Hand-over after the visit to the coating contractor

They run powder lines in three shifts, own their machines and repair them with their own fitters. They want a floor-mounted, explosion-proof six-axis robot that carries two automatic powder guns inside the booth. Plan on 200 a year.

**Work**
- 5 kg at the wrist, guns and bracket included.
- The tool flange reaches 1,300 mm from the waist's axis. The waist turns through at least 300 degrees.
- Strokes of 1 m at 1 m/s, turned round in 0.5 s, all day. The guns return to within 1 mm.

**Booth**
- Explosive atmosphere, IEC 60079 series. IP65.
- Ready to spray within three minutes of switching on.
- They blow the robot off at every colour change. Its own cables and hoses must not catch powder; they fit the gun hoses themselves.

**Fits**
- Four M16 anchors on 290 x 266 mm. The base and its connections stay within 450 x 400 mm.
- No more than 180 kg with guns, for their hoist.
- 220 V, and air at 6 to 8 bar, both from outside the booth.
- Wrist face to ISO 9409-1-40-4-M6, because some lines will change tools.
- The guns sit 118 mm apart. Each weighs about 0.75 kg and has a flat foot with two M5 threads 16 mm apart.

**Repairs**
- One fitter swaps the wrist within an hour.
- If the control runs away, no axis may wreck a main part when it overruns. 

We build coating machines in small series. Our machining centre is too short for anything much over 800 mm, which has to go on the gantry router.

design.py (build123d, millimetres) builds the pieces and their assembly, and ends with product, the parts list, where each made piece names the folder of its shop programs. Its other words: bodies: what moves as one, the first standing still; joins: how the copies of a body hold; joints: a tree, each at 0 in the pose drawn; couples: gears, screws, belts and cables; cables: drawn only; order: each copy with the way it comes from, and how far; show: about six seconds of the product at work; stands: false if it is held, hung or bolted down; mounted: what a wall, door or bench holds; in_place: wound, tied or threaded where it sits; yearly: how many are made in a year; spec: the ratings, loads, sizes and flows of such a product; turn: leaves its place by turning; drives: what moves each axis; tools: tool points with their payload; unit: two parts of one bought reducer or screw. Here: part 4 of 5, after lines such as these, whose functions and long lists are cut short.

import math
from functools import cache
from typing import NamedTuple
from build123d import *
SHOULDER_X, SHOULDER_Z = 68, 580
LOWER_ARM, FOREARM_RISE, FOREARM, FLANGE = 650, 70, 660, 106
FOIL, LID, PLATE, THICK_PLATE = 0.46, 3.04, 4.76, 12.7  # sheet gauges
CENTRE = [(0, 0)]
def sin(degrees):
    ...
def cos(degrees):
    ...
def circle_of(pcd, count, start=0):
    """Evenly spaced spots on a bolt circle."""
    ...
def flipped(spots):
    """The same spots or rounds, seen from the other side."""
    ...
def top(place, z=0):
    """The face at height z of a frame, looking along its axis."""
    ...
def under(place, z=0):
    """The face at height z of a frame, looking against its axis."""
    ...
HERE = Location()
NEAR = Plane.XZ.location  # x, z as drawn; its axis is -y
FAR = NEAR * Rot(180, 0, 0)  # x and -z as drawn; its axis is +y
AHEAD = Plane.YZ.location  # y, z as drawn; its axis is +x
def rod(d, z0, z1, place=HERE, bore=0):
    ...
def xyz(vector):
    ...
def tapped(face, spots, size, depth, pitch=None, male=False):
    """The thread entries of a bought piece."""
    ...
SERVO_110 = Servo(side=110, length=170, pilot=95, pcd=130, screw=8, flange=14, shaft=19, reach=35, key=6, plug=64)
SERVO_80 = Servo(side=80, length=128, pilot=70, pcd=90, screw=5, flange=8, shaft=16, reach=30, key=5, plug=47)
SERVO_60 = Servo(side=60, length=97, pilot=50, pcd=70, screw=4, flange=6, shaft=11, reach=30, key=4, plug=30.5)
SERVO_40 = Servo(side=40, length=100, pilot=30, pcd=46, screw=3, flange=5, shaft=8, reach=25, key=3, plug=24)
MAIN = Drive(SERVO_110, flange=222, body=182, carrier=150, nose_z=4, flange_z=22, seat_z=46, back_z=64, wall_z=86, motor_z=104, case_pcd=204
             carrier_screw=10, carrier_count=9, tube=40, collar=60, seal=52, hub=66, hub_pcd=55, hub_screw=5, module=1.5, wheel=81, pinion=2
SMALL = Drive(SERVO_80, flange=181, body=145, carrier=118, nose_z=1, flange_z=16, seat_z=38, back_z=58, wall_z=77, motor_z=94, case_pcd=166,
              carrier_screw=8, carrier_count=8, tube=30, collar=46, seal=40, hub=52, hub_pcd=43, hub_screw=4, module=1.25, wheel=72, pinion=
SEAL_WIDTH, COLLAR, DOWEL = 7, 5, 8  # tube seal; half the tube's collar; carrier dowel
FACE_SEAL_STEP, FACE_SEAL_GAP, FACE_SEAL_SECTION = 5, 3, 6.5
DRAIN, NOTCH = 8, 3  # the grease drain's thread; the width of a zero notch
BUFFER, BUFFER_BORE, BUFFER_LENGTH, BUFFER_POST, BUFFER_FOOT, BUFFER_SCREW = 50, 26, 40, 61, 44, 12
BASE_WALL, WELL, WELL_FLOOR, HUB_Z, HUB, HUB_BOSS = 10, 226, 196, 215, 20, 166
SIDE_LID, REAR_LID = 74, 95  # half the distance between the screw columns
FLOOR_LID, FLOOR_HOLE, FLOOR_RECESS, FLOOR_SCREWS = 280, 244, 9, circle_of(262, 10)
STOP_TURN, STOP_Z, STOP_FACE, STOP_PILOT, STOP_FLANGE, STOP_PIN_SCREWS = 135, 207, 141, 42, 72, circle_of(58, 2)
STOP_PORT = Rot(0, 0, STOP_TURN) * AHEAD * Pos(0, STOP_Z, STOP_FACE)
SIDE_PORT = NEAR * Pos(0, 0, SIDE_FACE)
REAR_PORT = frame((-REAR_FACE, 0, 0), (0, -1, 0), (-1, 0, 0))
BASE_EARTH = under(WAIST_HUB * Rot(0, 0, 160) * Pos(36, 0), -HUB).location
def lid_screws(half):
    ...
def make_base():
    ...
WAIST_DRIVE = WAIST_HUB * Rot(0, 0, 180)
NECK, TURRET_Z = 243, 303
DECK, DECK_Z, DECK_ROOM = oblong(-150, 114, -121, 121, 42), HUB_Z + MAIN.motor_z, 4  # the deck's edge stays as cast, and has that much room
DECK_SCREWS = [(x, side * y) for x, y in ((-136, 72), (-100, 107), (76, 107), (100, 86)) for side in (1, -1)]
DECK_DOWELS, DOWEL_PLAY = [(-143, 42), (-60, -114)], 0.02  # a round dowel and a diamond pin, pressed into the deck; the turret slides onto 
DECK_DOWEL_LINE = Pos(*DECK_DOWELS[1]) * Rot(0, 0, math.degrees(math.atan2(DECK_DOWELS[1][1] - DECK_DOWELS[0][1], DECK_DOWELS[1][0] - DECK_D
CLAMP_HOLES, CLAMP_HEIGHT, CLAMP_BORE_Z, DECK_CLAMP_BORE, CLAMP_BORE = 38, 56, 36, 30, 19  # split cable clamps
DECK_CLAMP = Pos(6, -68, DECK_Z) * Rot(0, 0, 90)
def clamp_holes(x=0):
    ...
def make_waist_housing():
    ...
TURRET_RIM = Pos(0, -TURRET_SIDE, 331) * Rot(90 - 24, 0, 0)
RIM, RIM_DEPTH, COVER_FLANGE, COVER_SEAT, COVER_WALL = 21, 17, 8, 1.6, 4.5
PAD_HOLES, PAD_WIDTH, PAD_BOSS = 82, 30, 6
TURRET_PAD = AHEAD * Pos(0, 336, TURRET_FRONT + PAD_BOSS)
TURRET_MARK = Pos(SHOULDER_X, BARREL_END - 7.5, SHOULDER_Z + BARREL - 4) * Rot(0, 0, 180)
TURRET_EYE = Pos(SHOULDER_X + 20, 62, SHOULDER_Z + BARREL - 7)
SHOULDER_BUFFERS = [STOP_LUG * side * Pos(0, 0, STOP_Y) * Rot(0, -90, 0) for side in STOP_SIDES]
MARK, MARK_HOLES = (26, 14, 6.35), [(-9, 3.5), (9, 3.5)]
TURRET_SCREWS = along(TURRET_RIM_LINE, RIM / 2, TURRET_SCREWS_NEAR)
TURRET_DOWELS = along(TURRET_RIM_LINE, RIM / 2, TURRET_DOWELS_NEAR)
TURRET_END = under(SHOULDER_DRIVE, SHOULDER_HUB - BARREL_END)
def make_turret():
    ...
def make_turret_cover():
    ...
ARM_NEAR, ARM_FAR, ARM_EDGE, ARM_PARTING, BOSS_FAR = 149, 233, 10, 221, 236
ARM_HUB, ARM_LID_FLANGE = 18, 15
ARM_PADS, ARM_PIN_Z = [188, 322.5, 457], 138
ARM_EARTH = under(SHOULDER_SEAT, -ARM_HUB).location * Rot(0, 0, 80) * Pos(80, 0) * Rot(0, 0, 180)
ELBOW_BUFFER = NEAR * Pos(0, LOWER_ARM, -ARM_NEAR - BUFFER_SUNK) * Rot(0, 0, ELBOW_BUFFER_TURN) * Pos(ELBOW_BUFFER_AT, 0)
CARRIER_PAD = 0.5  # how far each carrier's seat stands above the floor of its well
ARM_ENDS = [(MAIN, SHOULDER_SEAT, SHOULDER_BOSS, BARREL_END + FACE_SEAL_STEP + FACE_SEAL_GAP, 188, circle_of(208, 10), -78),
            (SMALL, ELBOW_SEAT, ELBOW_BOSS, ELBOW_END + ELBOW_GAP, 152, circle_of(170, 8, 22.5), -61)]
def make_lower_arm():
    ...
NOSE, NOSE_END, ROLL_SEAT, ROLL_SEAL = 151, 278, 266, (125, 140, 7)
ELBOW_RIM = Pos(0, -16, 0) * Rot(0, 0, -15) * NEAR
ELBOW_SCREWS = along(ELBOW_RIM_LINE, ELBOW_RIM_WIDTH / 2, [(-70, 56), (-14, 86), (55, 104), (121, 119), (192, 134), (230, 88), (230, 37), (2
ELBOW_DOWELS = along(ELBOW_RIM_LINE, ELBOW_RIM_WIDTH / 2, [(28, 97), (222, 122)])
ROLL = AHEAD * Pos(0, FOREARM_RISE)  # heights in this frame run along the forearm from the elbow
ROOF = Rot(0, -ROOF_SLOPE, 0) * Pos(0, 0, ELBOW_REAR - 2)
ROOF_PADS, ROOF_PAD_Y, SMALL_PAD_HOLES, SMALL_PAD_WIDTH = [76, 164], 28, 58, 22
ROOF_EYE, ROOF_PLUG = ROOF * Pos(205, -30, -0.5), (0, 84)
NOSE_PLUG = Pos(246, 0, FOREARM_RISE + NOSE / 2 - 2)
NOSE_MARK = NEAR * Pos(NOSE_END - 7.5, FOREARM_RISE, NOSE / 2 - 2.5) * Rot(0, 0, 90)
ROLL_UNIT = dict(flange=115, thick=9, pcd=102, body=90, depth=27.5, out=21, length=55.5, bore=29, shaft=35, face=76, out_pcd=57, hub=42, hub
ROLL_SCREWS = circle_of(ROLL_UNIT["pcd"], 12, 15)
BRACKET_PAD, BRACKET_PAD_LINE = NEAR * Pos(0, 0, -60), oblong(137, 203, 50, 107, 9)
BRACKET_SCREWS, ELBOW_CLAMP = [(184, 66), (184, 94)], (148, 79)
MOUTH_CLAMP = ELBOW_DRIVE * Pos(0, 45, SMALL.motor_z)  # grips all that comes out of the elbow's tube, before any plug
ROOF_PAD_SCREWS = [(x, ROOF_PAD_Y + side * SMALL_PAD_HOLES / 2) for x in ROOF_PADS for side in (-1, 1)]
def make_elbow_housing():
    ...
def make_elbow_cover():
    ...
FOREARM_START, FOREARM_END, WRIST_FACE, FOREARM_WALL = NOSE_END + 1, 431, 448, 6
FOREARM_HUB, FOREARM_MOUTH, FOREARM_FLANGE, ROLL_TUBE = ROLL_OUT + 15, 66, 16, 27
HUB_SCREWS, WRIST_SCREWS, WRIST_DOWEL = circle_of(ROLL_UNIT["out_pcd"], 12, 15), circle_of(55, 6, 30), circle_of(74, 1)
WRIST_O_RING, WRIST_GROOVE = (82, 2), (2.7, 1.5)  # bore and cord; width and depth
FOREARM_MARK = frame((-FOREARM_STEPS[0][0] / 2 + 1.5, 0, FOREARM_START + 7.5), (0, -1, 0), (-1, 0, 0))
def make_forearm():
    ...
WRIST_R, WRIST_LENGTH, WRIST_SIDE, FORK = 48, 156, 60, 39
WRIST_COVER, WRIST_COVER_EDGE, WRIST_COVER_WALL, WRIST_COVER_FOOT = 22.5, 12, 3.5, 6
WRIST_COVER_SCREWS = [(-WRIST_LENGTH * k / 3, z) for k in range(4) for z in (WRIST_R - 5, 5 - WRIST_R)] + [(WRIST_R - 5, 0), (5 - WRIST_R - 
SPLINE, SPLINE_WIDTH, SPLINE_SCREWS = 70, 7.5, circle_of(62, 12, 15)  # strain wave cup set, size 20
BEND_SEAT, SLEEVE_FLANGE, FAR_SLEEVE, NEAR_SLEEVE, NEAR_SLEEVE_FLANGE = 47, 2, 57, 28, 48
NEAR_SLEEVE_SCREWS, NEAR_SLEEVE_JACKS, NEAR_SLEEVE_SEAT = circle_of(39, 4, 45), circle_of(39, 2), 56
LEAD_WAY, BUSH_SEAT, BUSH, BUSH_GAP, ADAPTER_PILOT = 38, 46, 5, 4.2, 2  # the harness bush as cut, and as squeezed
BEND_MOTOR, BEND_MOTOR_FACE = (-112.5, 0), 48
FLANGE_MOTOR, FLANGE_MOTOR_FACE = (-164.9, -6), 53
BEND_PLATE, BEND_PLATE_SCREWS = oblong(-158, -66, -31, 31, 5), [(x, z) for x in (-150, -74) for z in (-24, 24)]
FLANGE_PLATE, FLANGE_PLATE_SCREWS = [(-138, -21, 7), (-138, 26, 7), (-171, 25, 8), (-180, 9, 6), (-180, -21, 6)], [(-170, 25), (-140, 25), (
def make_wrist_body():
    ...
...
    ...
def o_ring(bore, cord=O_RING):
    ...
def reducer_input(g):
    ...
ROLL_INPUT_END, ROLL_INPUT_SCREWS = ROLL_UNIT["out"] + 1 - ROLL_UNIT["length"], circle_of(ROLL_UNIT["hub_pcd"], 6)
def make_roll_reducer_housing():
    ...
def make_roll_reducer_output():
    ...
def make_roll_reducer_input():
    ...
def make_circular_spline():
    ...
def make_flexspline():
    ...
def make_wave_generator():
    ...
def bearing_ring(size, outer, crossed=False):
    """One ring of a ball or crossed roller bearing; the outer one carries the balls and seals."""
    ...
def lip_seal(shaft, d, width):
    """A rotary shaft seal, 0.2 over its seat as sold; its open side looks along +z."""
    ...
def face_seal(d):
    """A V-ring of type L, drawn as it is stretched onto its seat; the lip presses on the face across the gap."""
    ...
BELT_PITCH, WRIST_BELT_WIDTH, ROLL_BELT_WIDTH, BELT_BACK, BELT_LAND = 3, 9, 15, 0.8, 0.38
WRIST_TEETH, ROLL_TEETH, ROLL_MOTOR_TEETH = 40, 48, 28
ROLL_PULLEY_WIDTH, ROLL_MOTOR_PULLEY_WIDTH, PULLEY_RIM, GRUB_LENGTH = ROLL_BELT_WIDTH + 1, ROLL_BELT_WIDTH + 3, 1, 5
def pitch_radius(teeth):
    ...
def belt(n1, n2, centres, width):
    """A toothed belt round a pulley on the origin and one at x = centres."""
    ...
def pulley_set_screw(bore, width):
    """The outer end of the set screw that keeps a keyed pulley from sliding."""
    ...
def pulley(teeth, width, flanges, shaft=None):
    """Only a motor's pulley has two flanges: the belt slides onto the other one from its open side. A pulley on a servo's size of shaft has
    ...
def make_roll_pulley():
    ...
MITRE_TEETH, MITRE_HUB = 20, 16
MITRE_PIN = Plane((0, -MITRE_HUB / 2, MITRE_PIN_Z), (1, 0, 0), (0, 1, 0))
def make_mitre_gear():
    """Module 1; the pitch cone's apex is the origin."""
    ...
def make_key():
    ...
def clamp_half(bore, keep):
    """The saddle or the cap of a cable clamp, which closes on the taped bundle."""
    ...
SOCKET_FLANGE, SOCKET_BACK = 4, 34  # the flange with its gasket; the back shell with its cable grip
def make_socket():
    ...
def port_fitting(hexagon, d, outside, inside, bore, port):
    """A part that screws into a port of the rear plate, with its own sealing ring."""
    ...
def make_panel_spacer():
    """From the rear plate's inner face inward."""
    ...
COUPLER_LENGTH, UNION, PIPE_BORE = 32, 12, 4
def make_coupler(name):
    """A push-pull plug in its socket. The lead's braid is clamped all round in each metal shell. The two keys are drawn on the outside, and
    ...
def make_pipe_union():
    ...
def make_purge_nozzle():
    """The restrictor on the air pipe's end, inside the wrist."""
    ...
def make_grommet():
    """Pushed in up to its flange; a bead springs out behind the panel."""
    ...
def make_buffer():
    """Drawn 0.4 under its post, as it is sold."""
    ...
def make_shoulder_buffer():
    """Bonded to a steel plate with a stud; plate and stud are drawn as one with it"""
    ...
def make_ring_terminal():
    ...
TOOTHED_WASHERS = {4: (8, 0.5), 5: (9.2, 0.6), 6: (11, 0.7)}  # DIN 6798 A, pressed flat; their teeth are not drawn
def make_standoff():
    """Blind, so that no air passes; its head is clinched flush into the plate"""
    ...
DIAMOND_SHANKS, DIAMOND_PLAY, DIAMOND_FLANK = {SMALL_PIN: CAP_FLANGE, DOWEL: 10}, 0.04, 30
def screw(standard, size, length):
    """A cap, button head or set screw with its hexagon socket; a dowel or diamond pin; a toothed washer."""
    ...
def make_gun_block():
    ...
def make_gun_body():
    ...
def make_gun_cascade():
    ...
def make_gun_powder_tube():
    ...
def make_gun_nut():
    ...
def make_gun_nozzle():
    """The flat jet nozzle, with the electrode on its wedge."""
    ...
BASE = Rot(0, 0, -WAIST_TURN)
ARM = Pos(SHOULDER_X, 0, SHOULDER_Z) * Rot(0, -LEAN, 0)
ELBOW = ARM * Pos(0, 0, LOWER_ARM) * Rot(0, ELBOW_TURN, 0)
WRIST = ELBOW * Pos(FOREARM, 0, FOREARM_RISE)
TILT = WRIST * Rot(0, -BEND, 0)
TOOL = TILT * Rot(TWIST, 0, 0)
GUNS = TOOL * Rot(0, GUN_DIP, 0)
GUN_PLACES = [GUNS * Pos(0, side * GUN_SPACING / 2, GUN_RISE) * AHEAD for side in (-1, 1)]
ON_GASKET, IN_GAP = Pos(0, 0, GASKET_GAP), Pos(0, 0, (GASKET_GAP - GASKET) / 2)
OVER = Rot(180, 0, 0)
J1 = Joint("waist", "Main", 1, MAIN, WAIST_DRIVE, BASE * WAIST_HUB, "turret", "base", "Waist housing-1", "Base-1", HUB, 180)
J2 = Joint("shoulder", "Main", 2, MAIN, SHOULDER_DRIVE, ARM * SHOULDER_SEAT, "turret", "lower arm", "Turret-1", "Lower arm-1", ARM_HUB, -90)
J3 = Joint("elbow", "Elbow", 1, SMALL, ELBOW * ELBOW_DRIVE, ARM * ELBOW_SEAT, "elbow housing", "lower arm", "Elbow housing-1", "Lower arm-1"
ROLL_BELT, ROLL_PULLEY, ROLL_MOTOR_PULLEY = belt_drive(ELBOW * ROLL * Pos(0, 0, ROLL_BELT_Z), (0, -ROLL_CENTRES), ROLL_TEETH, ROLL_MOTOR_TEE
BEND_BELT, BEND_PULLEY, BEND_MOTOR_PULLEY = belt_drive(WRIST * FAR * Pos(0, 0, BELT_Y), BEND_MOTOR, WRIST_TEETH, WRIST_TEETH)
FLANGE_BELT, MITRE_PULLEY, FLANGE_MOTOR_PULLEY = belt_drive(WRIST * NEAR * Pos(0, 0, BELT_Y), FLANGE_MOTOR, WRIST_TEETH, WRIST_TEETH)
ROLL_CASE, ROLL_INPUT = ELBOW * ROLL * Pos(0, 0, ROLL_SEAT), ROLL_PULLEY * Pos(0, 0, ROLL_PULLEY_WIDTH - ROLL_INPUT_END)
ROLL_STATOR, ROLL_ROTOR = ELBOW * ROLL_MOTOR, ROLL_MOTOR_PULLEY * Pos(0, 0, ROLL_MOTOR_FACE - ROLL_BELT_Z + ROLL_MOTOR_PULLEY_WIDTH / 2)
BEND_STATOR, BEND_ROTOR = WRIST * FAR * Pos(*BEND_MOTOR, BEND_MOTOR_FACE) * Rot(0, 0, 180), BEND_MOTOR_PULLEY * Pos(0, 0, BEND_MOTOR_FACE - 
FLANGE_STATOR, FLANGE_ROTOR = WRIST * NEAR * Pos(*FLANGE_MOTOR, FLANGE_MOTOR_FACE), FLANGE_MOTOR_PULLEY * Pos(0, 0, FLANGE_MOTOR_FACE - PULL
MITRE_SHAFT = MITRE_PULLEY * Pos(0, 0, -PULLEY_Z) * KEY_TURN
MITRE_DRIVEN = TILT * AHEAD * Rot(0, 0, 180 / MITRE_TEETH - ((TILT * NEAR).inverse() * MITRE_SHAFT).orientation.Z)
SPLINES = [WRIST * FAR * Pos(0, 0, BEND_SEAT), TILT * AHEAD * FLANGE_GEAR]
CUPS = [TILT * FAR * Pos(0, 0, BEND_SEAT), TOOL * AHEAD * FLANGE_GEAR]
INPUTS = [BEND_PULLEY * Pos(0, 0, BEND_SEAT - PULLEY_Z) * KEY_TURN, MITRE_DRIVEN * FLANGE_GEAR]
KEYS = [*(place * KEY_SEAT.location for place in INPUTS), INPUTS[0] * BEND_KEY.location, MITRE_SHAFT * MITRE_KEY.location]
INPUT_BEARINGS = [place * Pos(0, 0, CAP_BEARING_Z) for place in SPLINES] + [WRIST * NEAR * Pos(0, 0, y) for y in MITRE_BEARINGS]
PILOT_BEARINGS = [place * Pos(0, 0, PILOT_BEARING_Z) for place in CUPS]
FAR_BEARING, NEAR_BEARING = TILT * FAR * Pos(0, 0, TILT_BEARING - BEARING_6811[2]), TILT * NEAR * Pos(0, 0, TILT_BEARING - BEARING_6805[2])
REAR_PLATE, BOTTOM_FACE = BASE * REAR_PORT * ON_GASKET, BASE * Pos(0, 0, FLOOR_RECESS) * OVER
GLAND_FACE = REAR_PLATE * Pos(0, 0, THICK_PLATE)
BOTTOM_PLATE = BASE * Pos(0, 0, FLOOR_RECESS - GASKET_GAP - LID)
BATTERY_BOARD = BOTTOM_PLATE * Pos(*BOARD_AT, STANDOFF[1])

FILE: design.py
ARM_LID_FACES = [ARM * under(seat, seat.position.Y - BOSS_FAR).location for _, seat, *_ in ARM_ENDS]
WRIST_FACES = [WRIST * side * Pos(0, 0, WRIST_SIDE) for side in (NEAR, FAR)]
ARM_FACE = ARM * NEAR * Pos(0, 0, PAD_BOSS - ARM_NEAR)
MARKS = [TURRET_MARK, ELBOW * NOSE_MARK, ELBOW * ROLL * FOREARM_MARK]
PANEL = REAR_PLATE * Pos(0, 0, -PANEL_SPACER - PLATE)
CLAMPS = [DECK_CLAMP, *(ARM * under(seat, -ARM_HUB).location * Pos(clamp, 0) for _, seat, *_, clamp in ARM_ENDS), ELBOW * BRACKET_PAD * Pos(*ELBOW_CLAMP), PANEL * Pos(0, BASE_CLAMP_Z) * OVER,
          ELBOW * MOUTH_CLAMP]
COUPLER_RACK = CLAMPS[3] * Pos(-64, 0, CLAMP_BORE_Z) * AHEAD  # the wrist's leads and air pipe part here, between the elbow's two clamps
COUPLERS = [COUPLER_RACK * Pos(*spot) for spot in circle_of(28, 4, 45)]
NOZZLE_PLACE = ELBOW * ROLL * Pos(0, 0, WRIST_FACE + ADAPTER_PILOT + BUSH)
STOP_DOG = WAIST_DRIVE * Rot(0, 0, STOP_TURN) * Pos(0, 0, MAIN.flange_z) * OVER
BUFFER_PLACE = ARM * ELBOW_BUFFER
FACE_SEALS = [under(WAIST_DRIVE, MAIN.seat_z).location, TURRET_END.location * Pos(0, 0, FACE_SEAL_STEP)]
BUSH_PLACE = ELBOW * ROLL * Pos(0, 0, WRIST_FACE + ADAPTER_PILOT + (BUSH_GAP - BUSH) / 2)
SWITCH_PLACE, EARTHS = REAR_PLATE * Pos(*PRESSURE_SWITCH) * OVER, [REAR_PLATE * PLATE_EARTH, BASE * BASE_EARTH, ARM * ARM_EARTH, REAR_PLATE * OUTER_EARTH, GUNS * GUN_EARTH]
# Each fitting: hexagon, body, its length outside and inside, bore and thread.
AIR_FITTING, VALVE_FITTING, SWITCH_FITTING = (17, 13, 20, 30, 6, SMALL_PORT), (32, 30, 24, 48, 18, VALVE_PORT), (19, 22, 36, 12.7, 3, SMALL_PORT)
CABLE_GLAND_FITTING, SENSOR_GLAND_FITTING = (36, 34, 38, 15, 18, VALVE_PORT), (22, 20, 26, 15, 8, SENSOR_PORT)


# ---------------------------------------------------------------- screws and dowels
# Every screw and plug goes in with thread locker, which also seals the few threads that go through a wall. The joint faces without gasket or O-ring
# (deck, motor flanges, tube collars, forearm hub, seal track, wrist adapter, sleeves, spline plate and nose) are closed with liquid flange sealant. Neither is drawn
CAP, BUTTON, GRUB, PIN, DIAMOND, WASHER = "ISO4762", "ISO7380", "ISO4026", "ISO2338", "diamond", "DIN6798"
TITLES = {CAP: "Cap screw M", BUTTON: "Button screw M", GRUB: "Set screw M", PIN: "Dowel ", DIAMOND: "Diamond pin ", WASHER: "Toothed washer M"}


class Fixing(NamedTuple):
    """Screws whose heads bear on a face, or dowels that stand on it, pressed into their host."""

    standard: str
    size: int
    length: int
    body: str
    face: Plane
    spots: list = CENTRE
    host: str = ""

    @property
    def piece(self):
        return f"{TITLES[self.standard]}{self.size}x{self.length}"


def joint_fixings(j):
    g, (case, carrier, wheel_, motor) = j.g, j.g.screw_lengths
    case_holes = [spot for k, spot in enumerate(g.case_holes) if j is not J1 or abs(22.5 + 45 * k - STOP_TURN) > 23]  # the stop dog has two longer ones
    return {f"{j.name} dowel": Fixing(PIN, DOWEL, 20, j.carrier_body, top(j.carrier, -11), g.dowel, j.link),
            f"{j.name} carrier": Fixing(CAP, g.carrier_screw, carrier, j.carrier_body, under(j.carrier, -j.hub), g.carrier_holes),
            f"{j.name} case": Fixing(CAP, g.case_screw, case, j.case_body, under(j.case, g.flange_z), flipped(case_holes)),
            f"{j.name} wheel": Fixing(CAP, g.hub_screw, wheel_, f"{j.name} input", top(j.case, g.wall_z - 3 - g.hub_screw), circle_of(g.hub_pcd, 6)),
            f"{j.name} pinion": Fixing(GRUB, SET_SCREW, 5, f"{j.name} rotor", top(j.rotor * Pos(0, g.servo.shaft / 2, pinion_set_screw(g).origin.Z) * Rot(-90, 0, 0), 5)),
            f"{j.name} motor": motor_fixing(g.servo, motor, j.case_body, j.motor),
            f"{j.name} plugs": Fixing(GRUB, 10, 10, j.case_body, top(j.case, g.motor_z), g.plugs),
            f"{j.name} drain": Fixing(GRUB, DRAIN, 8, j.carrier_body, under(j.carrier, -j.hub), flipped(g.drain))}


def motor_fixing(servo, length, body, place):
    return Fixing(CAP, servo.screw, length, body, under(place, -servo.flange), circle_of(servo.pcd, 4, 45))


def set_screw(body, place, servo, width=PULLEY_WIDTH):
    return Fixing(GRUB, SET_SCREW, GRUB_LENGTH, body, top(place * pulley_set_screw(servo.shaft, width).location))


def cover_fixings(name, standard, size, length, body, face, spots):
    """A cover's screws. Two opposite ones earth it: they go in dry, each with a captive toothed washer on a seat that is bare of paint."""
    bonds, washer = [spots[0], spots[len(spots) // 2]], TOOTHED_WASHERS[size][1]
    return {name: Fixing(standard, size, length, body, face, [spot for spot in spots if spot not in bonds]),
            f"{name} washers": Fixing(WASHER, size, washer, body, face, bonds),
            f"{name} bonds": Fixing(standard, size, length, body, face.offset(washer), bonds)}


FIXINGS = {
    **joint_fixings(J1), **joint_fixings(J2), **joint_fixings(J3),
    "stop pin": Fixing(CAP, 8, 25, "base", top(BASE * STOP_PORT, STOP_PIN_HEAD), STOP_PIN_SCREWS),
    **cover_fixings("side lid", CAP, 5, 14, "base", top(BASE * SIDE_PORT * ON_GASKET, PLATE), lid_screws(SIDE_LID)),
    "rear plate": Fixing(CAP, 5, 20, "base", top(REAR_PLATE, THICK_PLATE), lid_screws(REAR_LID)),
    **cover_fixings("gland plate", CAP, 5, 20, "base", top(GLAND_FACE * ON_GASKET, THICK_PLATE), GLAND_PLATE_SCREWS),
    "sockets": Fixing(CAP, 3, 10, "base", top(PANEL, PLATE + SOCKET_FLANGE), SOCKET_HOLES),
    "panel": Fixing(CAP, 6, 14, "base", under(PANEL), flipped(PANEL_POSTS)),
    **{f"earth {k + 1}": Fixing(CAP, 5, 8, body, top(EARTHS[k], 0.8)) for k, body in enumerate(("base", "base", "lower arm", "base", "tool"))},
    **cover_fixings("bottom plate", BUTTON, 5, 12, "base", under(BOTTOM_PLATE), FLOOR_SCREWS),
    "board": Fixing(CAP, 3, 5, "base", top(BATTERY_BOARD, BOARD[2]), BOARD_SCREWS),
    "stop dog dowel": Fixing(PIN, 10, 26, "turret", under(STOP_DOG, 13), DOG_DOWEL, "Stop dog-1"),
    "stop dog": Fixing(CAP, 10, 50, "turret", top(STOP_DOG, DOG_EAR), DOG_SCREWS),
    "buffer": Fixing(CAP, BUFFER_SCREW, 70, "lower arm", top(BUFFER_PLACE, BUFFER_SCREW_Z)),
    "deck dowel": Fixing(PIN, DOWEL, 20, "turret", top(HERE, DECK_Z - 10), DECK_DOWELS[:1], "Waist housing-1"),
    "deck diamond pin": Fixing(DIAMOND, DOWEL, 20, "turret", top(DECK_DOWEL_LINE, DECK_Z - DIAMOND_SHANKS[DOWEL]), host="Waist housing-1"),
    "deck": Fixing(CAP, 8, 30, "turret", under(HERE, TURRET_Z), flipped(DECK_SCREWS)),
    "turret cover dowels": Fixing(PIN, 6, 16, "turret", top(TURRET_RIM, -10), TURRET_DOWELS, "Turret-1"),
    **cover_fixings("turret cover", CAP, 6, 18, "turret", top(TURRET_RIM * ON_GASKET, COVER_FLANGE - COVER_SEAT), TURRET_SCREWS),
    "turret pad": Fixing(BUTTON, 5, 10, "turret", top(TURRET_PAD, LID), PAD_SCREWS),
    "turret eye": Fixing(GRUB, 12, 10, "turret", top(TURRET_EYE)),
    **{f"clamp {k + 1}": Fixing(CAP, 6, 65, body, top(CLAMPS[k], CLAMP_HEIGHT), clamp_holes()) for k, body in enumerate(("turret", "lower arm", "lower arm", "elbow housing", "base", "elbow housing"))},

    **{f"mark {k + 1}": Fixing(CAP, 3, 10, body, top(MARKS[k], MARK[2]), MARK_HOLES) for k, body in enumerate(("turret", "elbow housing", "forearm"))},
    **cover_fixings("shoulder lid", CAP, 5, 12, "lower arm", top(ARM_LID_FACES[0] * ON_GASKET, LID), ARM_ENDS[0][5]),
    **cover_fixings("elbow lid", CAP, 5, 12, "lower arm", top(ARM_LID_FACES[1] * ON_GASKET, LID), ARM_ENDS[1][5]),
    "arm pads": Fixing(BUTTON, 5, 10, "lower arm", top(ARM_FACE, LID), [(x, z) for z in ARM_PADS for x, _ in PAD_SCREWS] + [(0, ARM_PIN_Z)]),
    "elbow cover dowels": Fixing(PIN, 5, 14, "elbow housing", top(ELBOW * ELBOW_RIM, -8), ELBOW_DOWELS, "Elbow housing-1"),
    **cover_fixings("elbow cover", CAP, 5, 16, "elbow housing", top(ELBOW * ELBOW_RIM * ON_GASKET, COVER_FLANGE - COVER_SEAT), ELBOW_SCREWS),
    "roof pads": Fixing(BUTTON, 5, 12, "elbow housing", top(ELBOW * ROOF, PLATE), ROOF_PAD_SCREWS),
    "roof eye": Fixing(GRUB, 10, 8, "elbow housing", top(ELBOW * ROOF_EYE)),
    "roof plug": Fixing(GRUB, 10, 8, "elbow housing", top(ELBOW * ROOF, -4), [ROOF_PLUG]),
    "nose plug": Fixing(GRUB, 10, 8, "elbow housing", top(ELBOW * NOSE_PLUG)),
    "roll case": Fixing(CAP, 4, 16, "elbow housing", top(ROLL_CASE, ROLL_UNIT["thick"]), ROLL_SCREWS),
    "roll motor": motor_fixing(SERVO_60, 10, "elbow housing", ROLL_STATOR),
    "roll bracket": Fixing(CAP, 6, 14, "elbow housing", top(ELBOW * BRACKET_PAD, PLATE), BRACKET_SCREWS),
    "roll pulley": Fixing(CAP, 3, 20, "roll input", under(ROLL_PULLEY), ROLL_INPUT_SCREWS),
    "roll motor pulley": set_screw("roll rotor", ROLL_MOTOR_PULLEY, SERVO_60, ROLL_MOTOR_PULLEY_WIDTH),
    "forearm": Fixing(CAP, 4, 20, "forearm", top(ELBOW * ROLL, FOREARM_HUB), HUB_SCREWS),
    "wrist dowel": Fixing(PIN, 5, 28, "forearm", top(ELBOW * ROLL, FOREARM_END - 5.5), WRIST_DOWEL, "Wrist adapter-1"),
    "wrist adapter": Fixing(CAP, 5, 30, "forearm", under(ELBOW * ROLL, ADAPTER_BACK), WRIST_SCREWS),
    "collar lock": Fixing(GRUB, SET_SCREW, 4, "forearm", top(ELBOW * ROLL * COLLAR_LOCK.location)),
    **{f"{name} cap {pin}": Fixing(standard, SMALL_PIN, 10, body, under(SPLINES[k], CAP_TOP), [spot], f"Input cap-{k + 1}")
       for k, (name, body) in enumerate((("bend", "forearm"), ("flange", "tilt housing"))) for pin, standard, spot in zip(("dowel", "diamond pin"), (PIN, DIAMOND), SPLINE_DOWELS)},
    "near sleeve": Fixing(CAP, 4, 10, "forearm", top(WRIST_FACES[0]), NEAR_SLEEVE_SCREWS),
    "bend spline": Fixing(CAP, 3, 18, "forearm", top(SPLINES[0], CAP_TOP), SPLINE_SCREWS),
    "bend motor": motor_fixing(SERVO_60, 10, "forearm", BEND_STATOR),
    "flange motor": motor_fixing(SERVO_40, 10, "forearm", FLANGE_STATOR),
    "bend plate": Fixing(CAP, 4, 10, "forearm", top(WRIST * FAR, BEND_MOTOR_FACE + PLATE), BEND_PLATE_SCREWS),
    "flange plate": Fixing(CAP, 4, 10, "forearm", top(WRIST * NEAR, FLANGE_MOTOR_FACE + PLATE), FLANGE_PLATE_SCREWS),
    **cover_fixings("wrist cover 1", CAP, 4, 14, "forearm", top(WRIST_FACES[0] * ON_GASKET, WRIST_COVER_FOOT), WRIST_COVER_SCREWS),
    **cover_fixings("wrist cover 2", CAP, 4, 14, "forearm", top(WRIST_FACES[1] * ON_GASKET, WRIST_COVER_FOOT), WRIST_COVER_SCREWS),
    "bend pulley": set_screw("bend input", BEND_PULLEY, SERVO_40),
    "bend motor pulley": set_screw("bend rotor", BEND_MOTOR_PULLEY, SERVO_60),
    "mitre pulley": set_screw("mitre shaft", MITRE_PULLEY, SERVO_40),
    "flange motor pulley": set_screw("flange rotor", FLANGE_MOTOR_PULLEY, SERVO_40),
    "mitre gear 1": Fixing(PIN, SMALL_PIN, MITRE_HUB, "mitre shaft", top(MITRE_SHAFT * MITRE_PIN.location), host="Mitre shaft-1"),
    "mitre gear 2": Fixing(PIN, SMALL_PIN, MITRE_HUB, "flange input", top(MITRE_DRIVEN * MITRE_PIN.location), host="Flange shaft-1"),
    "bend cup": Fixing(CAP, 5, 16, "tilt housing", top(CUPS[0], CLAMP_RING_Z), CUP_SCREWS),
    "flange spline": Fixing(CAP, 3, 18, "tilt housing", top(SPLINES[1], CAP_TOP), SPLINE_SCREWS),
    "nose": Fixing(CAP, 3, 40, "tilt housing", top(TILT * AHEAD, SEAL_CAP_TOP), NOSE_SCREWS),
    "spline plate": Fixing(CAP, 4, 18, "tilt housing", top(TILT * AHEAD, SPLINE_PLATE_TOP), SPLINE_PLATE_SCREWS),
    "flange cup": Fixing(CAP, 5, 20, "tool", top(CUPS[1], CLAMP_RING_Z), CUP_SCREWS),
    "tool dowel": Fixing(PIN, 6, 12, "tool", top(TOOL * AHEAD, FLANGE - 7), TOOL_DOWEL, "Tool flange-1"),
    "gun flange": Fixing(CAP, 6, 16, "tool", top(TOOL * AHEAD, FLANGE + 9), TOOL_SCREWS),
    "post foot": Fixing(CAP, 8, 25, "tool", under(TOOL * AHEAD, FLANGE + 8)),
    "post head": Fixing(CAP, 8, 25, "tool", top(TOOL * AHEAD, POST_END + 9)),
    "guns": Fixing(CAP, 5, 30, "tool", under(GUNS, BAR_UNDER), GUN_SCREWS)}


def fitted(standard, size, length):
    """Every copy of one screw or dowel, in its place."""
    return [f.face.location * Pos(*spot) * screw(standard, size, length) for f in FIXINGS.values() if f[:3] == (standard, size, length) for spot in f.spots]


def fixing_copies(key):
    earlier = sum(len(f.spots) for f in list(FIXINGS.values())[:list(FIXINGS).index(key)] if f.piece == FIXINGS[key].piece)
    return [f"{FIXINGS[key].piece}-{earlier + k + 1}" for k in range(len(FIXINGS[key].spots))]


# ---------------------------------------------------------------- the harness
# The leads are robot harness, not sheathed cable: fine-stranded ETFE cores (1.3 across at 0.5 mm2, 1.8 at 1 mm2, 0.75 for signals), loose in a braided screen and sleeve.
# Each joint twists the bundle between two grips, where it is laid untwisted at the middle of the range. A loop in the base gives the waist 520 of free length (170 degrees each way),
# a loop behind the elbow's motor gives the elbow 520 (90 each way), and a coil in the forearm gives the roll 700 (200 each way), so that no lead sees over 360 degrees a metre.
def station(body, place, point, way):
    return body, (place * Pos(*point)).position, Plane(place).from_local_coords(way) - place.position


X, Y, Z = Vector(1, 0, 0), Vector(0, 1, 0), Vector(0, 0, 1)
BASE_LOOP = [station("base", BASE, (-8, 54, 118), (-0.1, 0.2, -1)), station("base", CLAMPS[4], (-8, 0, CLAMP_BORE_Z), X), station("base", CLAMPS[4], (8, 0, CLAMP_BORE_Z), X),
             station("base", BASE, (24, -58, 88), X), station("base", BASE, (84, 0, 92), Y), station("base", BASE, (48, 38, 112), (-0.8, -0.35, 0.5)), station("base", BASE, (0, 0, 180), Z)]
TRUNK = [station("base", BASE, (0, 0, HUB_Z), Z),
         station("turret", HERE, (0, 0, DECK_Z - 4), Z), station("turret", HERE, (6, -44, 355), -Y), station("turret", CLAMPS[0], (-8, 0, CLAMP_BORE_Z), -X), station("turret", HERE, (6, -112, 391), Z),
         station("turret", HERE, (-32, -88, 490), (-0.1, 0.4, 0.9)), station("turret", HERE, (20, -35, SHOULDER_Z), (0.95, 0.25, 0.15)), station("turret", HERE, (SHOULDER_X, 25, SHOULDER_Z), Y),
         station("turret", J2.case, (0, 0, MAIN.motor_z), -Z), station("lower arm", J2.carrier, (0, 0, -ARM_HUB), -Z), station("lower arm", CLAMPS[1], (42, 0, CLAMP_BORE_Z), -X),
         station("lower arm", CLAMPS[1], (-8, 0, CLAMP_BORE_Z), -X), station("lower arm", CLAMPS[2], (-8, 0, CLAMP_BORE_Z), X), station("lower arm", CLAMPS[2], (20, 0, CLAMP_BORE_Z), X),
         station("lower arm", J3.carrier, (0, 0, -ARM_HUB), Z), station("elbow housing", J3.case, (0, 0, SMALL.motor_z + 2), Z),
         station("elbow housing", ELBOW, (36, -26, -36), (0.3, -1, 0)), station("elbow housing", ELBOW, (18, -70, -36), (-1, -0.5, 0.1)), station("elbow housing", ELBOW, (-48, -38, -38), (-0.35, 1, 0)),
         station("elbow housing", ELBOW, (-52, 14, 8), (0.25, 0, 1)), station("elbow housing", CLAMPS[5], (-8, 0, CLAMP_BORE_Z), X), station("elbow housing", CLAMPS[5], (8, 0, CLAMP_BORE_Z), X),
         station("elbow housing", ELBOW, (50, 24, 79), X)]
ROLL_TRUNK = [station("elbow housing", CLAMPS[3], (-8, 0, CLAMP_BORE_Z), X), station("elbow housing", CLAMPS[3], (8, 0, CLAMP_BORE_Z), X),
              station("elbow housing", ELBOW * ROLL, (0, 0, 208), Z), station("forearm", ELBOW * ROLL, (0, 0, FOREARM_HUB), Z)]
TO_TURRET, TO_ARM, TO_ELBOW = 5, 10, 22  # stations of the trunk that a lead shares before it leaves
COIL_RADIUS, COIL_TURNS = 31, 2.75


def beside(stations, side):
    """The stations of a cable that keeps its place in the bundle."""
    before, out = stations[0][2].normalized(), []
    for body, point, way in stations:
        way = way.normalized()
        side -= (before + way) * (side.dot(way) / (1 + before.dot(way)))
        out.append((body, point + side, way))
        before = way
    return out


def lane(radius, angle, count=len(TRUNK)):
    """One cable's way round the base's loop and along the trunk."""
    side = Plane(BASE).from_local_coords((-radius * sin(angle), radius * cos(angle), 0))
    return beside([TRUNK[0], *BASE_LOOP[::-1]], side)[:0:-1] + beside(TRUNK[:count], side)


def coil(start, end, angle):
    """One cable's turns in the forearm, from radius `start` in the roll tube to radius `end` in the bush, where it lies at `angle`; and on through the bush."""
    z0, z1, steps = FOREARM_HUB, ADAPTER_BACK + 6, round(6 * COIL_TURNS)
    ease = lambda t: sin(90 * min(max(t, 0), 1)) ** 2

    def at(t):
        radius = COIL_RADIUS + (start - COIL_RADIUS) * (1 - ease(t / 0.3)) + (end - COIL_RADIUS) * ease((t - 0.7) / 0.3)
        turn = angle - 360 * COIL_TURNS * (1 - ease(t))
        return Vector(radius * cos(turn), radius * sin(turn), z0 + (z1 - z0) * (t + 0.09 * sin(360 * t)))

    shares = [math.acos(1 - 2 * k / steps) / math.pi for k in range(1, steps)]
    turns = [station("forearm", ELBOW * ROLL, at(t), at(t + 0.001) - at(t)) for t in shares]
    return [*turns, *(station("forearm", ELBOW * ROLL, (at(1).X, at(1).Y, z), Z) for z in (z1, WRIST_FACE + ADAPTER_PILOT + BUSH))]


def wrist_lane(start, radius, end, angle):
    """From a coupler through the elbow's clamp, the roll tube and the coil, into the wrist."""
    side = (ELBOW * ROLL * Pos(*circle_of(2 * radius, 1, angle - 360 * COIL_TURNS)[0])).position - (ELBOW * ROLL).position
    return [station("elbow housing", start, (0, 0, COUPLER_LENGTH), Z), *beside(ROLL_TRUNK, side), *coil(radius, end, angle)]


def into_plug(body, place, servo, encoder, sweep=0, side=0):
    """The end of a lead: down into its plug after a sweep along the motor, or into the plug's side."""
    at, width = plug_at(servo, encoder)
    if side:
        return [station(body, place, at - X * side * 0.7 * width, X * side)]
    end = Vector(0, servo.plug, at.Z)
    return [station(body, place, end + Vector(0, sweep, sweep), -Z)][:bool(sweep)] + [station(body, place, end, -Y)]


def cable(d, finish, stations):
    return {"d": d, "finish": finish, "through": [[body, xyz(point), xyz(way.normalized())] for body, point, way in stations]}


def from_socket(socket, spot):
    return station("base", PANEL * Pos(*socket), (*spot, PLATE - SOCKET_BACK), -Z)


def to_socket(socket, spot):
    body, point, way = from_socket(socket, spot)
    return body, point, -way


def from_fitting(spot, fitting):
    return station("base", REAR_PLATE, (*spot, THICK_PLATE - fitting[3]), -Z)


def to_sensor_gland(x):
    return station("base", REAR_PLATE * Pos(*SENSOR_GLAND), (x, 0, THICK_PLATE - SENSOR_GLAND_FITTING[3]), Z)


def earth_lead(k, body, *way):
    """From the power socket's earth contacts to one ring terminal."""
    return cable(3, "#9cc820 plastic", [from_socket(POWER_SOCKET, circle_of(7, 3, 240)[k]), *way, station(body, EARTHS[k], (17, 0, 2), -X)])


CONTACTS, ENCODER_LEAD, POWER_LEADS = circle_of(22, 6), 4, (7, 7, 6, 5, 5, 5)
INNER_LANE, OUTER_LANE, LEAD_COLOURS = 6.6, 11.5, ("orange plastic", "green plastic")
# For each motor its power lead and its encoder lead: the lane in the bundle, the stations shared with it, and the rest of the way.
LEADS = [
    [(OUTER_LANE, 112.5, TO_TURRET, [station("turret", HERE, (-40, -105, 428), (-1, 0, 0.2)), *into_plug("turret", J1.motor, SERVO_110, False)]),
     (OUTER_LANE, 157.5, TO_TURRET, [station("turret", HERE, (-42, -108, 452), (-1, 0, 0.3)), *into_plug("turret", J1.motor, SERVO_110, True)])],
    [(OUTER_LANE, 292.5, TO_TURRET, into_plug("turret", J2.motor, SERVO_110, False)), (OUTER_LANE, 337.5, TO_TURRET, into_plug("turret", J2.motor, SERVO_110, True))],
    [(INNER_LANE, angle, TO_ELBOW, [station("elbow housing", ELBOW, (x, -8, 54), -Y), *into_plug("elbow housing", J3.motor, SERVO_80, encoder, side=1)]) for angle, x, encoder in ((0, 14, False), (45, 22, True))],
    [(INNER_LANE, 90, len(TRUNK), [station("elbow housing", ELBOW, (96, -2, 78), X), *into_plug("elbow housing", ROLL_STATOR, SERVO_60, False)]),
     (INNER_LANE, 135, len(TRUNK), [station("elbow housing", ELBOW, (92, -2, 71), X), *into_plug("elbow housing", ROLL_STATOR, SERVO_60, True)])],
    *([(INNER_LANE, 180 + 45 * k, len(TRUNK), [station("elbow housing", COUPLERS[k], (0, 0, 0), Z)]) for k in pair] for pair in ((0, 1), (2, 3)))]
# The wrist's own four leads, from the bush on.
WRIST_LEADS = [[station("forearm", WRIST, (-186, -10, 20), (1, -0.2, 0.35)), *into_plug("forearm", BEND_STATOR, SERVO_60, False, side=-1)],
               [station("forearm", WRIST, (-186, -19, 17), (0.7, -0.4, 0.6)), *into_plug("forearm", BEND_STATOR, SERVO_60, True, side=-1)],
               into_plug("forearm", FLANGE_STATOR, SERVO_40, False, side=1), into_plug("forearm", FLANGE_STATOR, SERVO_40, True, side=1)]
ACROSS_BASE = [station("base", BASE, (-8, -2, 138), Y)]  # from the signal socket to the bundle
BOARD_PLUG = (-40, 0, 9)


if __name__ == "__main__":
    main_case, main_carrier, main_input, main_wheel, main_pinion, main_tube = reducer_case(MAIN), reducer_carrier(MAIN), reducer_input(MAIN), make_main_wheel(), make_main_pinion(), make_main_tube()
    servo_110, servo_80, servo_60, servo_40 = [[part(servo) for part in (servo_stator, servo_rotor, servo_brake, servo_encoder)] for servo in (SERVO_110, SERVO_80, SERVO_60, SERVO_40)]
    pad, small_pad, zero_mark, socket, wrist_cover, wrist_gasket = make_pad(), make_small_pad(), make_zero_mark(), make_socket(), make_wrist_cover(), make_wrist_gasket()
    circular_spline, flexspline, wave_generator, input_cap, clamp_ring, mitre_gear = make_circular_spline(), make_flexspline(), make_wave_generator(), make_input_cap(), make_clamp_ring(), make_mitre_gear()
    wrist_pulley = pulley(WRIST_TEETH, PULLEY_WIDTH, 1, SERVO_40)
    assembly = Compound(children=[
        BASE * make_base(),  # Base-1
        BASE * SIDE_PORT * IN_GAP * make_side_gasket(),  # Side gasket-1
        BASE * SIDE_PORT * ON_GASKET * make_side_lid(),  # Side lid-1
        BASE * REAR_PORT * IN_GAP * make_rear_gasket(),  # Rear gasket-1
        REAR_PLATE * make_rear_plate(),  # Rear plate-1
        *[REAR_PLATE * Pos(*spot) * make_panel_spacer() for spot in PANEL_POSTS],  # Panel spacer
        PANEL * make_socket_panel(),  # Socket panel-1
        PANEL * Pos(*AIR_INLET) * make_grommet(),  # Grommet-1
        PANEL * Pos(*POWER_SOCKET, PLATE) * socket,  # Power socket-1
        PANEL * Pos(*SIGNAL_SOCKET, PLATE) * socket,  # Signal socket-1
        GLAND_FACE * IN_GAP * make_gland_gasket(),  # Gland gasket-1
        GLAND_FACE * ON_GASKET * make_gland_plate(),  # Gland plate-1
        *[GLAND_FACE * ON_GASKET * Pos(*spot, THICK_PLATE) * port_fitting(*CABLE_GLAND_FITTING) for spot in (POWER_SOCKET, SIGNAL_SOCKET)],  # Cable gland
        REAR_PLATE * Pos(*SENSOR_GLAND, THICK_PLATE) * port_fitting(*SENSOR_GLAND_FITTING),  # Sensor gland-1
        REAR_PLATE * Pos(*AIR_INLET, THICK_PLATE) * port_fitting(*AIR_FITTING),  # Air inlet-1
        REAR_PLATE * Pos(*RELIEF_VALVE, THICK_PLATE) * port_fitting(*VALVE_FITTING),  # Relief valve-1
        SWITCH_PLACE * port_fitting(*SWITCH_FITTING),  # Pressure switch-1
        *[place * make_ring_terminal() for place in EARTHS],  # Earth terminal
        BOTTOM_FACE * IN_GAP * make_bottom_gasket(),  # Bottom gasket-1
        BOTTOM_PLATE * make_bottom_plate(),  # Bottom plate-1
        *[BOTTOM_PLATE * Pos(*spot) * make_standoff() for spot in STANDOFFS],  # Standoff
        BATTERY_BOARD * make_battery_board(),  # Battery board-1
        make_waist_housing(),  # Waist housing-1
        STOP_DOG * make_stop_dog(),  # Stop dog-1
        BASE * STOP_PORT * make_stop_pin(),  # Stop pin-1
        BUFFER_PLACE * make_buffer_post(),  # Buffer post-1
        BUFFER_PLACE * Pos(0, 0, BUFFER_SEAT_Z) * make_buffer(),  # Buffer-1
        *[place * make_shoulder_buffer() for place in SHOULDER_BUFFERS],  # Shoulder buffer
        make_turret(),  # Turret-1
        TURRET_RIM * IN_GAP * make_turret_gasket(),  # Turret gasket-1
        TURRET_RIM * ON_GASKET * make_turret_cover(),  # Turret cover-1
        *[j.case * main_case for j in (J1, J2)],  # Main reducer case
        *[j.carrier * main_carrier for j in (J1, J2)],  # Main reducer carrier
        *[j.case * main_input for j in (J1, J2)],  # Main reducer input
        *[j.case * main_wheel for j in (J1, J2)],  # Main wheel
        *[j.rotor * main_pinion for j in (J1, J2)],  # Main pinion
        *[j.carrier * main_tube for j in (J1, J2)],  # Main tube
        *[j.o_ring * o_ring(MAIN.body - 4) for j in (J1, J2)],  # Main O-ring
        *[j.seal * lip_seal(MAIN.tube, MAIN.seal, SEAL_WIDTH) for j in (J1, J2)],  # Main tube seal
        *[place * face_seal(MAIN.flange) for place in FACE_SEALS],  # Main face seal
        *[j.motor * servo_110[0] for j in (J1, J2)],  # Main servo stator
        *[j.rotor * servo_110[1] for j in (J1, J2)],  # Main servo rotor
        *[j.motor * servo_110[2] for j in (J1, J2)],  # Main servo brake
        *[j.motor * servo_110[3] for j in (J1, J2)],  # Main servo encoder
        ARM * make_lower_arm(),  # Lower arm-1
        ARM_LID_FACES[0] * IN_GAP * make_shoulder_lid_gasket(),  # Shoulder lid gasket-1
        ARM_LID_FACES[0] * ON_GASKET * make_shoulder_lid(),  # Shoulder lid-1
        ARM_LID_FACES[1] * IN_GAP * make_elbow_lid_gasket(),  # Elbow lid gasket-1
        ARM_LID_FACES[1] * ON_GASKET * make_elbow_lid(),  # Elbow lid-1
        *[place * pad for place in (TURRET_PAD, *(ARM_FACE * Pos(0, z) for z in ARM_PADS))],  # Pad
        ARM_FACE * Pos(0, ARM_PIN_Z) * make_zero_disc(),  # Zero disc-1
        *[place * zero_mark for place in MARKS],  # Zero mark
        *[place * clamp_half(DECK_CLAMP_BORE, Keep.BOTTOM) for place in (CLAMPS[0], CLAMPS[4])],  # Deck clamp saddle
        *[place * clamp_half(DECK_CLAMP_BORE, Keep.TOP) for place in (CLAMPS[0], CLAMPS[4])],  # Deck clamp cap
        *[place * clamp_half(CLAMP_BORE, Keep.BOTTOM) for place in (*CLAMPS[1:4], CLAMPS[5])],  # Cable clamp saddle
        *[place * clamp_half(CLAMP_BORE, Keep.TOP) for place in (*CLAMPS[1:4], CLAMPS[5])],  # Cable clamp cap
        COUPLERS[0] * make_coupler("Bend power coupler"),  # Bend power coupler-1
        COUPLERS[1] * make_coupler("Bend encoder coupler"),  # Bend encoder coupler-1
        COUPLERS[2] * make_coupler("Flange power coupler"),  # Flange power coupler-1
        COUPLERS[3] * make_coupler("Flange encoder coupler"),  # Flange encoder coupler-1
        COUPLER_RACK * make_pipe_union(),  # Pipe union-1
        NOZZLE_PLACE * make_purge_nozzle(),  # Purge nozzle-1
        ELBOW * make_elbow_housing(),  # Elbow housing-1
        ELBOW * ELBOW_RIM * IN_GAP * make_elbow_gasket(),  # Elbow gasket-1
        ELBOW * ELBOW_RIM * ON_GASKET * make_elbow_cover(),  # Elbow cover-1
        *[ELBOW * ROOF * Pos(x, ROOF_PAD_Y) * Rot(0, 0, 90) * small_pad for x in ROOF_PADS],  # Small pad
        J3.case * reducer_case(SMALL),  # Elbow reducer case-1
        J3.carrier * reducer_carrier(SMALL),  # Elbow reducer carrier-1
        J3.case * reducer_input(SMALL),  # Elbow reducer input-1
        J3.case * make_elbow_wheel(),  # Elbow wheel-1
        J3.rotor * make_elbow_pinion(),  # Elbow pinion-1
        J3.carrier * make_elbow_tube(),  # Elbow tube-1
        J3.o_ring * o_ring(SMALL.body - 4),  # Elbow O-ring-1
        J3.seal * lip_seal(SMALL.tube, SMALL.seal, SEAL_WIDTH),  # Elbow tube seal-1
        J3.case * Pos(0, 0, FACE_SEAL_GAP - CARRIER_PAD) * OVER * face_seal(SMALL.body),  # Elbow face seal-1
        J3.motor * servo_80[0],  # Elbow servo stator-1
        J3.rotor * servo_80[1],  # Elbow servo rotor-1
        J3.motor * servo_80[2],  # Elbow servo brake-1
        J3.motor * servo_80[3],  # Elbow servo encoder-1
        *[place * servo_60[0] for place in (ROLL_STATOR, BEND_STATOR)],  # Wrist servo stator
        *[place * servo_60[1] for place in (ROLL_ROTOR, BEND_ROTOR)],  # Wrist servo rotor
        *[place * servo_60[2] for place in (ROLL_STATOR, BEND_STATOR)],  # Wrist servo brake
        *[place * servo_60[3] for place in (ROLL_STATOR, BEND_STATOR)],  # Wrist servo encoder
        ROLL_STATOR * make_roll_bracket(),  # Roll bracket-1
        ROLL_MOTOR_PULLEY * pulley(ROLL_MOTOR_TEETH, ROLL_MOTOR_PULLEY_WIDTH, 2, SERVO_60),  # Roll motor pulley-1
        ROLL_BELT * belt(ROLL_TEETH, ROLL_MOTOR_TEETH, ROLL_CENTRES, ROLL_BELT_WIDTH),  # Roll belt-1
        ROLL_PULLEY * make_roll_pulley(),  # Roll pulley-1
        ROLL_CASE * make_roll_reducer_housing(),  # Roll reducer housing-1
        ROLL_CASE * make_roll_reducer_output(),  # Roll reducer output-1
        ROLL_INPUT * make_roll_reducer_input(),  # Roll reducer input-1
        ELBOW * ROLL * Pos(0, 0, NOSE_END - 0.5) * OVER * lip_seal(*ROLL_SEAL),  # Roll seal-1
        ELBOW * ROLL * make_roll_tube(),  # Roll tube-1
        ELBOW * ROLL * make_forearm(),  # Forearm-1
        ELBOW * ROLL * make_seal_track(),  # Seal track-1
        ELBOW * ROLL * make_wrist_collar(),  # Wrist collar-1
        ELBOW * ROLL * make_wrist_adapter(),  # Wrist adapter-1
        BUSH_PLACE * make_harness_bush(),  # Harness bush-1
        ELBOW * ROLL * Pos(0, 0, FOREARM_END - WRIST_GROOVE[1] / 2) * o_ring(*WRIST_O_RING),  # Wrist O-ring-1
        WRIST * make_wrist_body(),  # Wrist body-1
        *[face * IN_GAP * wrist_gasket for face in WRIST_FACES],  # Wrist gasket

        *[face * ON_GASKET * wrist_cover for face in WRIST_FACES],  # Wrist cover
        WRIST * FAR * make_far_sleeve(),  # Far sleeve-1
        WRIST * NEAR * make_near_sleeve(),  # Near sleeve-1
        WRIST * NEAR * Pos(0, 0, NEAR_SLEEVE_SEAT - FOIL) * make_sleeve_shim(),  # Sleeve shim-1
        WRIST * FAR * Pos(0, 0, BEND_MOTOR_FACE) * make_bend_plate(),  # Bend plate-1
        WRIST * NEAR * Pos(0, 0, FLANGE_MOTOR_FACE) * make_flange_plate(),  # Flange plate-1
        FLANGE_STATOR * servo_40[0],  # Flange servo stator-1
        FLANGE_ROTOR * servo_40[1],  # Flange servo rotor-1
        FLANGE_STATOR * servo_40[2],  # Flange servo brake-1
        FLANGE_STATOR * servo_40[3],  # Flange servo encoder-1
        BEND_MOTOR_PULLEY * pulley(WRIST_TEETH, PULLEY_WIDTH, 2, SERVO_60),  # Bend motor pulley-1
        FLANGE_MOTOR_PULLEY * pulley(WRIST_TEETH, PULLEY_WIDTH, 2, SERVO_40),  # Flange motor pulley-1
        *[place * wrist_pulley for place in (BEND_PULLEY, MITRE_PULLEY)],  # Wrist pulley
        BEND_BELT * belt(WRIST_TEETH, WRIST_TEETH, math.hypot(*BEND_MOTOR), WRIST_BELT_WIDTH),  # Bend belt-1
        FLANGE_BELT * belt(WRIST_TEETH, WRIST_TEETH, math.hypot(*FLANGE_MOTOR), WRIST_BELT_WIDTH),  # Flange belt-1
        SPLINES[0] * circular_spline,  # Bend circular spline-1
        CUPS[0] * flexspline,  # Bend flexspline-1
        INPUTS[0] * wave_generator,  # Bend wave generator-1
        INPUTS[0] * make_bend_shaft(),  # Bend shaft-1
        SPLINES[1] * circular_spline,  # Flange circular spline-1
        CUPS[1] * flexspline,  # Flange flexspline-1
        INPUTS[1] * wave_generator,  # Flange wave generator-1
        INPUTS[1] * make_flange_shaft(),  # Flange shaft-1
        *[place * input_cap for place in SPLINES],  # Input cap
        *[place * clamp_ring for place in CUPS],  # Clamp ring
        *[place * make_key() for place in KEYS],  # Key
        *[place * rod(10, 0, SHIM, bore=8.05) for place in (*(shaft * Pos(0, 0, CUP_HUB) for shaft in INPUTS), MITRE_PULLEY * Pos(0, 0, -SHIM))],  # Shim
        *[place * bearing_ring(BEARING_688, True) for place in INPUT_BEARINGS],  # Input bearing outer ring
        *[place * bearing_ring(BEARING_688, False) for place in INPUT_BEARINGS],  # Input bearing inner ring
        *[place * bearing_ring(BEARING_686, True) for place in PILOT_BEARINGS],  # Pilot bearing outer ring
        *[place * bearing_ring(BEARING_686, False) for place in PILOT_BEARINGS],  # Pilot bearing inner ring
        MITRE_SHAFT * make_mitre_shaft(),  # Mitre shaft-1
        *[place * mitre_gear for place in (MITRE_SHAFT, MITRE_DRIVEN)],  # Mitre gear
        TILT * make_tilt_housing(),  # Tilt housing-1
        FAR_BEARING * bearing_ring(BEARING_6811, True),  # Far bearing outer ring-1
        FAR_BEARING * bearing_ring(BEARING_6811, False),  # Far bearing inner ring-1
        NEAR_BEARING * bearing_ring(BEARING_6805, True),  # Near bearing outer ring-1
        NEAR_BEARING * bearing_ring(BEARING_6805, False),  # Near bearing inner ring-1
        TILT * FAR * Pos(0, 0, TILT_SIDE) * OVER * lip_seal(FAR_SLEEVE, BEARING_6811[1], TILT_SEAL),  # Far seal-1
        TILT * NEAR * Pos(0, 0, TILT_SIDE) * OVER * lip_seal(NEAR_SLEEVE, BEARING_6805[1], TILT_SEAL),  # Near seal-1
        TILT * AHEAD * make_spline_plate(),  # Spline plate-1
        TILT * AHEAD * make_bearing_housing(),  # Bearing housing-1
        TILT * AHEAD * make_seal_cap(),  # Seal cap-1
        TILT * AHEAD * Pos(0, 0, SEAL_CAP_TOP) * OVER * lip_seal(50, 58, TILT_SEAL),  # Flange seal-1
        TILT * AHEAD * Pos(0, 0, ROLLER_Z) * bearing_ring(CROSSED_ROLLER, True, crossed=True),  # Flange bearing outer ring-1
        TOOL * AHEAD * Pos(0, 0, ROLLER_Z) * bearing_ring(CROSSED_ROLLER, False, crossed=True),  # Flange bearing inner ring-1
        TOOL * AHEAD * make_retainer(),  # Retainer-1
        TOOL * AHEAD * Pos(0, 0, RETAINER_LIP) * rod(ROLLER_SHIM[1], 0, ROLLER_SHIM[2], bore=ROLLER_SHIM[0]),  # Retainer shim-1
        TOOL * AHEAD * make_tool_flange(),  # Tool flange-1
        TOOL * AHEAD * make_gun_flange(),  # Gun flange-1
        TOOL * AHEAD * make_gun_post(),  # Gun post-1
        GUNS * make_gun_bar(),  # Gun bar-1
        *[place * make_gun_block() for place in GUN_PLACES],  # Gun block
        *[place * make_gun_body() for place in GUN_PLACES],  # Gun body
        *[place * make_gun_cascade() for place in GUN_PLACES],  # Gun cascade
        *[place * make_gun_powder_tube() for place in GUN_PLACES],  # Gun powder tube
        *[place * make_gun_nut() for place in GUN_PLACES],  # Gun nut
        *[place * make_gun_nozzle() for place in GUN_PLACES],  # Gun nozzle
        *fitted(CAP, 3, 5),  # Cap screw M3x5
        *fitted(CAP, 3, 10),  # Cap screw M3x10
        *fitted(CAP, 3, 18),  # Cap screw M3x18
        *fitted(CAP, 3, 20),  # Cap screw M3x20
        *fitted(CAP, 3, 40),  # Cap screw M3x40
        *fitted(CAP, 4, 10),  # Cap screw M4x10
        *fitted(CAP, 4, 12),  # Cap screw M4x12
        *fitted(CAP, 4, 14),  # Cap screw M4x14
        *fitted(CAP, 4, 16),  # Cap screw M4x16
        *fitted(CAP, 4, 18),  # Cap screw M4x18
        *fitted(CAP, 4, 20),  # Cap screw M4x20
        *fitted(CAP, 5, 8),  # Cap screw M5x8
        *fitted(CAP, 5, 12),  # Cap screw M5x12
        *fitted(CAP, 5, 14),  # Cap screw M5x14
        *fitted(CAP, 5, 16),  # Cap screw M5x16
        *fitted(CAP, 5, 20),  # Cap screw M5x20
        *fitted(CAP, 5, 30),  # Cap screw M5x30
        *fitted(CAP, 6, 14),  # Cap screw M6x14
        *fitted(CAP, 6, 16),  # Cap screw M6x16
        *fitted(CAP, 6, 18),  # Cap screw M6x18
        *fitted(CAP, 6, 65),  # Cap screw M6x65
        *fitted(CAP, 8, 25),  # Cap screw M8x25
        *fitted(CAP, 8, 30),  # Cap screw M8x30
        *fitted(CAP, 8, 35),  # Cap screw M8x35
        *fitted(CAP, 10, 35),  # Cap screw M10x35
        *fitted(CAP, 10, 40),  # Cap screw M10x40
        *fitted(CAP, 10, 50),  # Cap screw M10x50
        *fitted(CAP, 12, 70),  # Cap screw M12x70
        *fitted(BUTTON, 5, 10),  # Button screw M5x10
        *fitted(BUTTON, 5, 12),  # Button screw M5x12
        *fitted(GRUB, 4, 4),  # Set screw M4x4
        *fitted(GRUB, 4, 5),  # Set screw M4x5
        *fitted(GRUB, 8, 8),  # Set screw M8x8
        *fitted(GRUB, 10, 8),  # Set screw M10x8
        *fitted(GRUB, 10, 10),  # Set screw M10x10
        *fitted(GRUB, 12, 10),  # Set screw M12x10
        *fitted(WASHER, 4, 0.5),  # Toothed washer M4x0.5
        *fitted(WASHER, 5, 0.6),  # Toothed washer M5x0.6
        *fitted(WASHER, 6, 0.7),  # Toothed washer M6x0.7
        *fitted(PIN, 3, 10),  # Dowel 3x10
        *fitted(PIN, 3, 16),  # Dowel 3x16
        *fitted(PIN, 5, 14),  # Dowel 5x14
        *fitted(PIN, 5, 28),  # Dowel 5x28
        *fitted(PIN, 6, 12),  # Dowel 6x12
        *fitted(PIN, 6, 16),  # Dowel 6x16
        *fitted(PIN, 8, 20),  # Dowel 8x20
        *fitted(PIN, 10, 26),  # Dowel 10x26
        *fitted(DIAMOND, 3, 10),  # Diamond pin 3x10
        *fitted(DIAMOND, 8, 20),  # Diamond pin 8x20
    ])


# ---------------------------------------------------------------- the product
WHITE, DARK, RED = "#e4e4ee paint", "#4a4a4a paint", "#a81818 paint"
# The aluminium castings come from the foundry heat treated to T6
CAST, ALU, MILD, STEEL, TOUGH_STEEL, GEAR_STEEL, RUBBER = "aluminium A356", "aluminium 6061-T6", "mild steel S235", "steel C45", "alloy steel 42CrMo4", "case-hardening steel 16MnCr5", "rubber NBR"
SERVO_PARTS, REDUCER_PARTS = ("servo stator", "servo rotor", "servo brake", "servo encoder"), ("reducer case", "reducer carrier", "reducer input")
GUN_PARTS = {"Gun block": ("black plastic", 210), "Gun body": ("#f0e818 plastic", 290), "Gun cascade": ("black plastic", 130), "Gun powder tube": ("white plastic", 50), "Gun nut": ("black plastic", 35), "Gun nozzle": ("white plastic", 25)}
BELT_NAME, PULLEY_NAME = "timing belt round-tooth 3 mm, {} wide, endless, {} long, {} teeth", "timing pulley HTD 3M, {} teeth, {} mm belt, bore {}"


def made(material, finish, *names, **more):
    return {name: {"folder": name.lower().replace(" ", "_"), "material": material, "finish": finish, **more} for name in names}


def bought(name, material, finish, grams, **more):
    return {"bought": name, "material": material, "finish": finish, "grams": grams, **more}


def servo_pieces(size, name, grams):
    shares = (("aluminium 6061", "black paint", 0.56), ("steel", "bright steel", 0.22), ("steel", "black paint", 0.18), ("aluminium 6061", "black plastic", 0.04))
    return {f"{size} {part}": bought(name, material, finish, round(share * grams)) for part, (material, finish, share) in zip(SERVO_PARTS, shares)}


def joint_pieces(size, g, newton_metres, grams):
    name = f"hollow cycloidal reducer {g.flange} across, {g.ratio} to 1, {newton_metres} N m, with its angular contact main bearings and an oil seal at its output"
    return {f"{size} reducer case": bought(name, "alloy steel", "grey steel", round(0.39 * grams)),
            f"{size} reducer carrier": bought(name, "alloy steel", "bright steel", round(0.54 * grams), threads=tapped(under(HERE), g.carrier_holes, g.carrier_screw, carrier_thread(g))),
            f"{size} reducer input": bought(name, "alloy steel", "bright steel", round(0.07 * grams), threads=tapped(top(HERE, g.back_z + 6), circle_of(g.hub_pcd, 6), g.hub_screw, 2 * g.hub_screw)),
            f"{size} O-ring": {"bought": f"ORING {g.body - 4}x{O_RING}"},
            f"{size} tube seal": seal_piece(g.tube, g.seal, SEAL_WIDTH)}


def seal_piece(shaft, d, width, kind="type A, nbr"):
    return bought(f"rotary shaft seal {shaft} x {d} x {width}, {kind}", "rubber", "black rubber", round((d * d - shaft * shaft) * width / 600))


def cup_pieces(joint, ratio, newton_metres):
    name = f"strain wave reducer, cup component set 20 with an Oldham hub, and 8 x M5 at its output, {ratio} to 1, {newton_metres} N m"
    return {f"{joint} circular spline": bought(name, "cast iron", "grey steel", 130), f"{joint} flexspline": bought(name, "alloy steel", "bright steel", 56), f"{joint} wave generator": bought(name, "bearing steel", "bright steel", 84)}


def pulley_piece(teeth, belt_width, width, flanges, shaft, grams):
    name, thread = PULLEY_NAME.format(teeth, belt_width, shaft.shaft), round(pitch_radius(teeth) - 1.7 - shaft.shaft / 2, 1)
    return bought(f"{name} with keyway {shaft.key}, {flanges}", "aluminium 6061", "aluminium", grams, threads=tapped(pulley_set_screw(shaft.shaft, width).offset(thread - GRUB_LENGTH), CENTRE, SET_SCREW, thread))
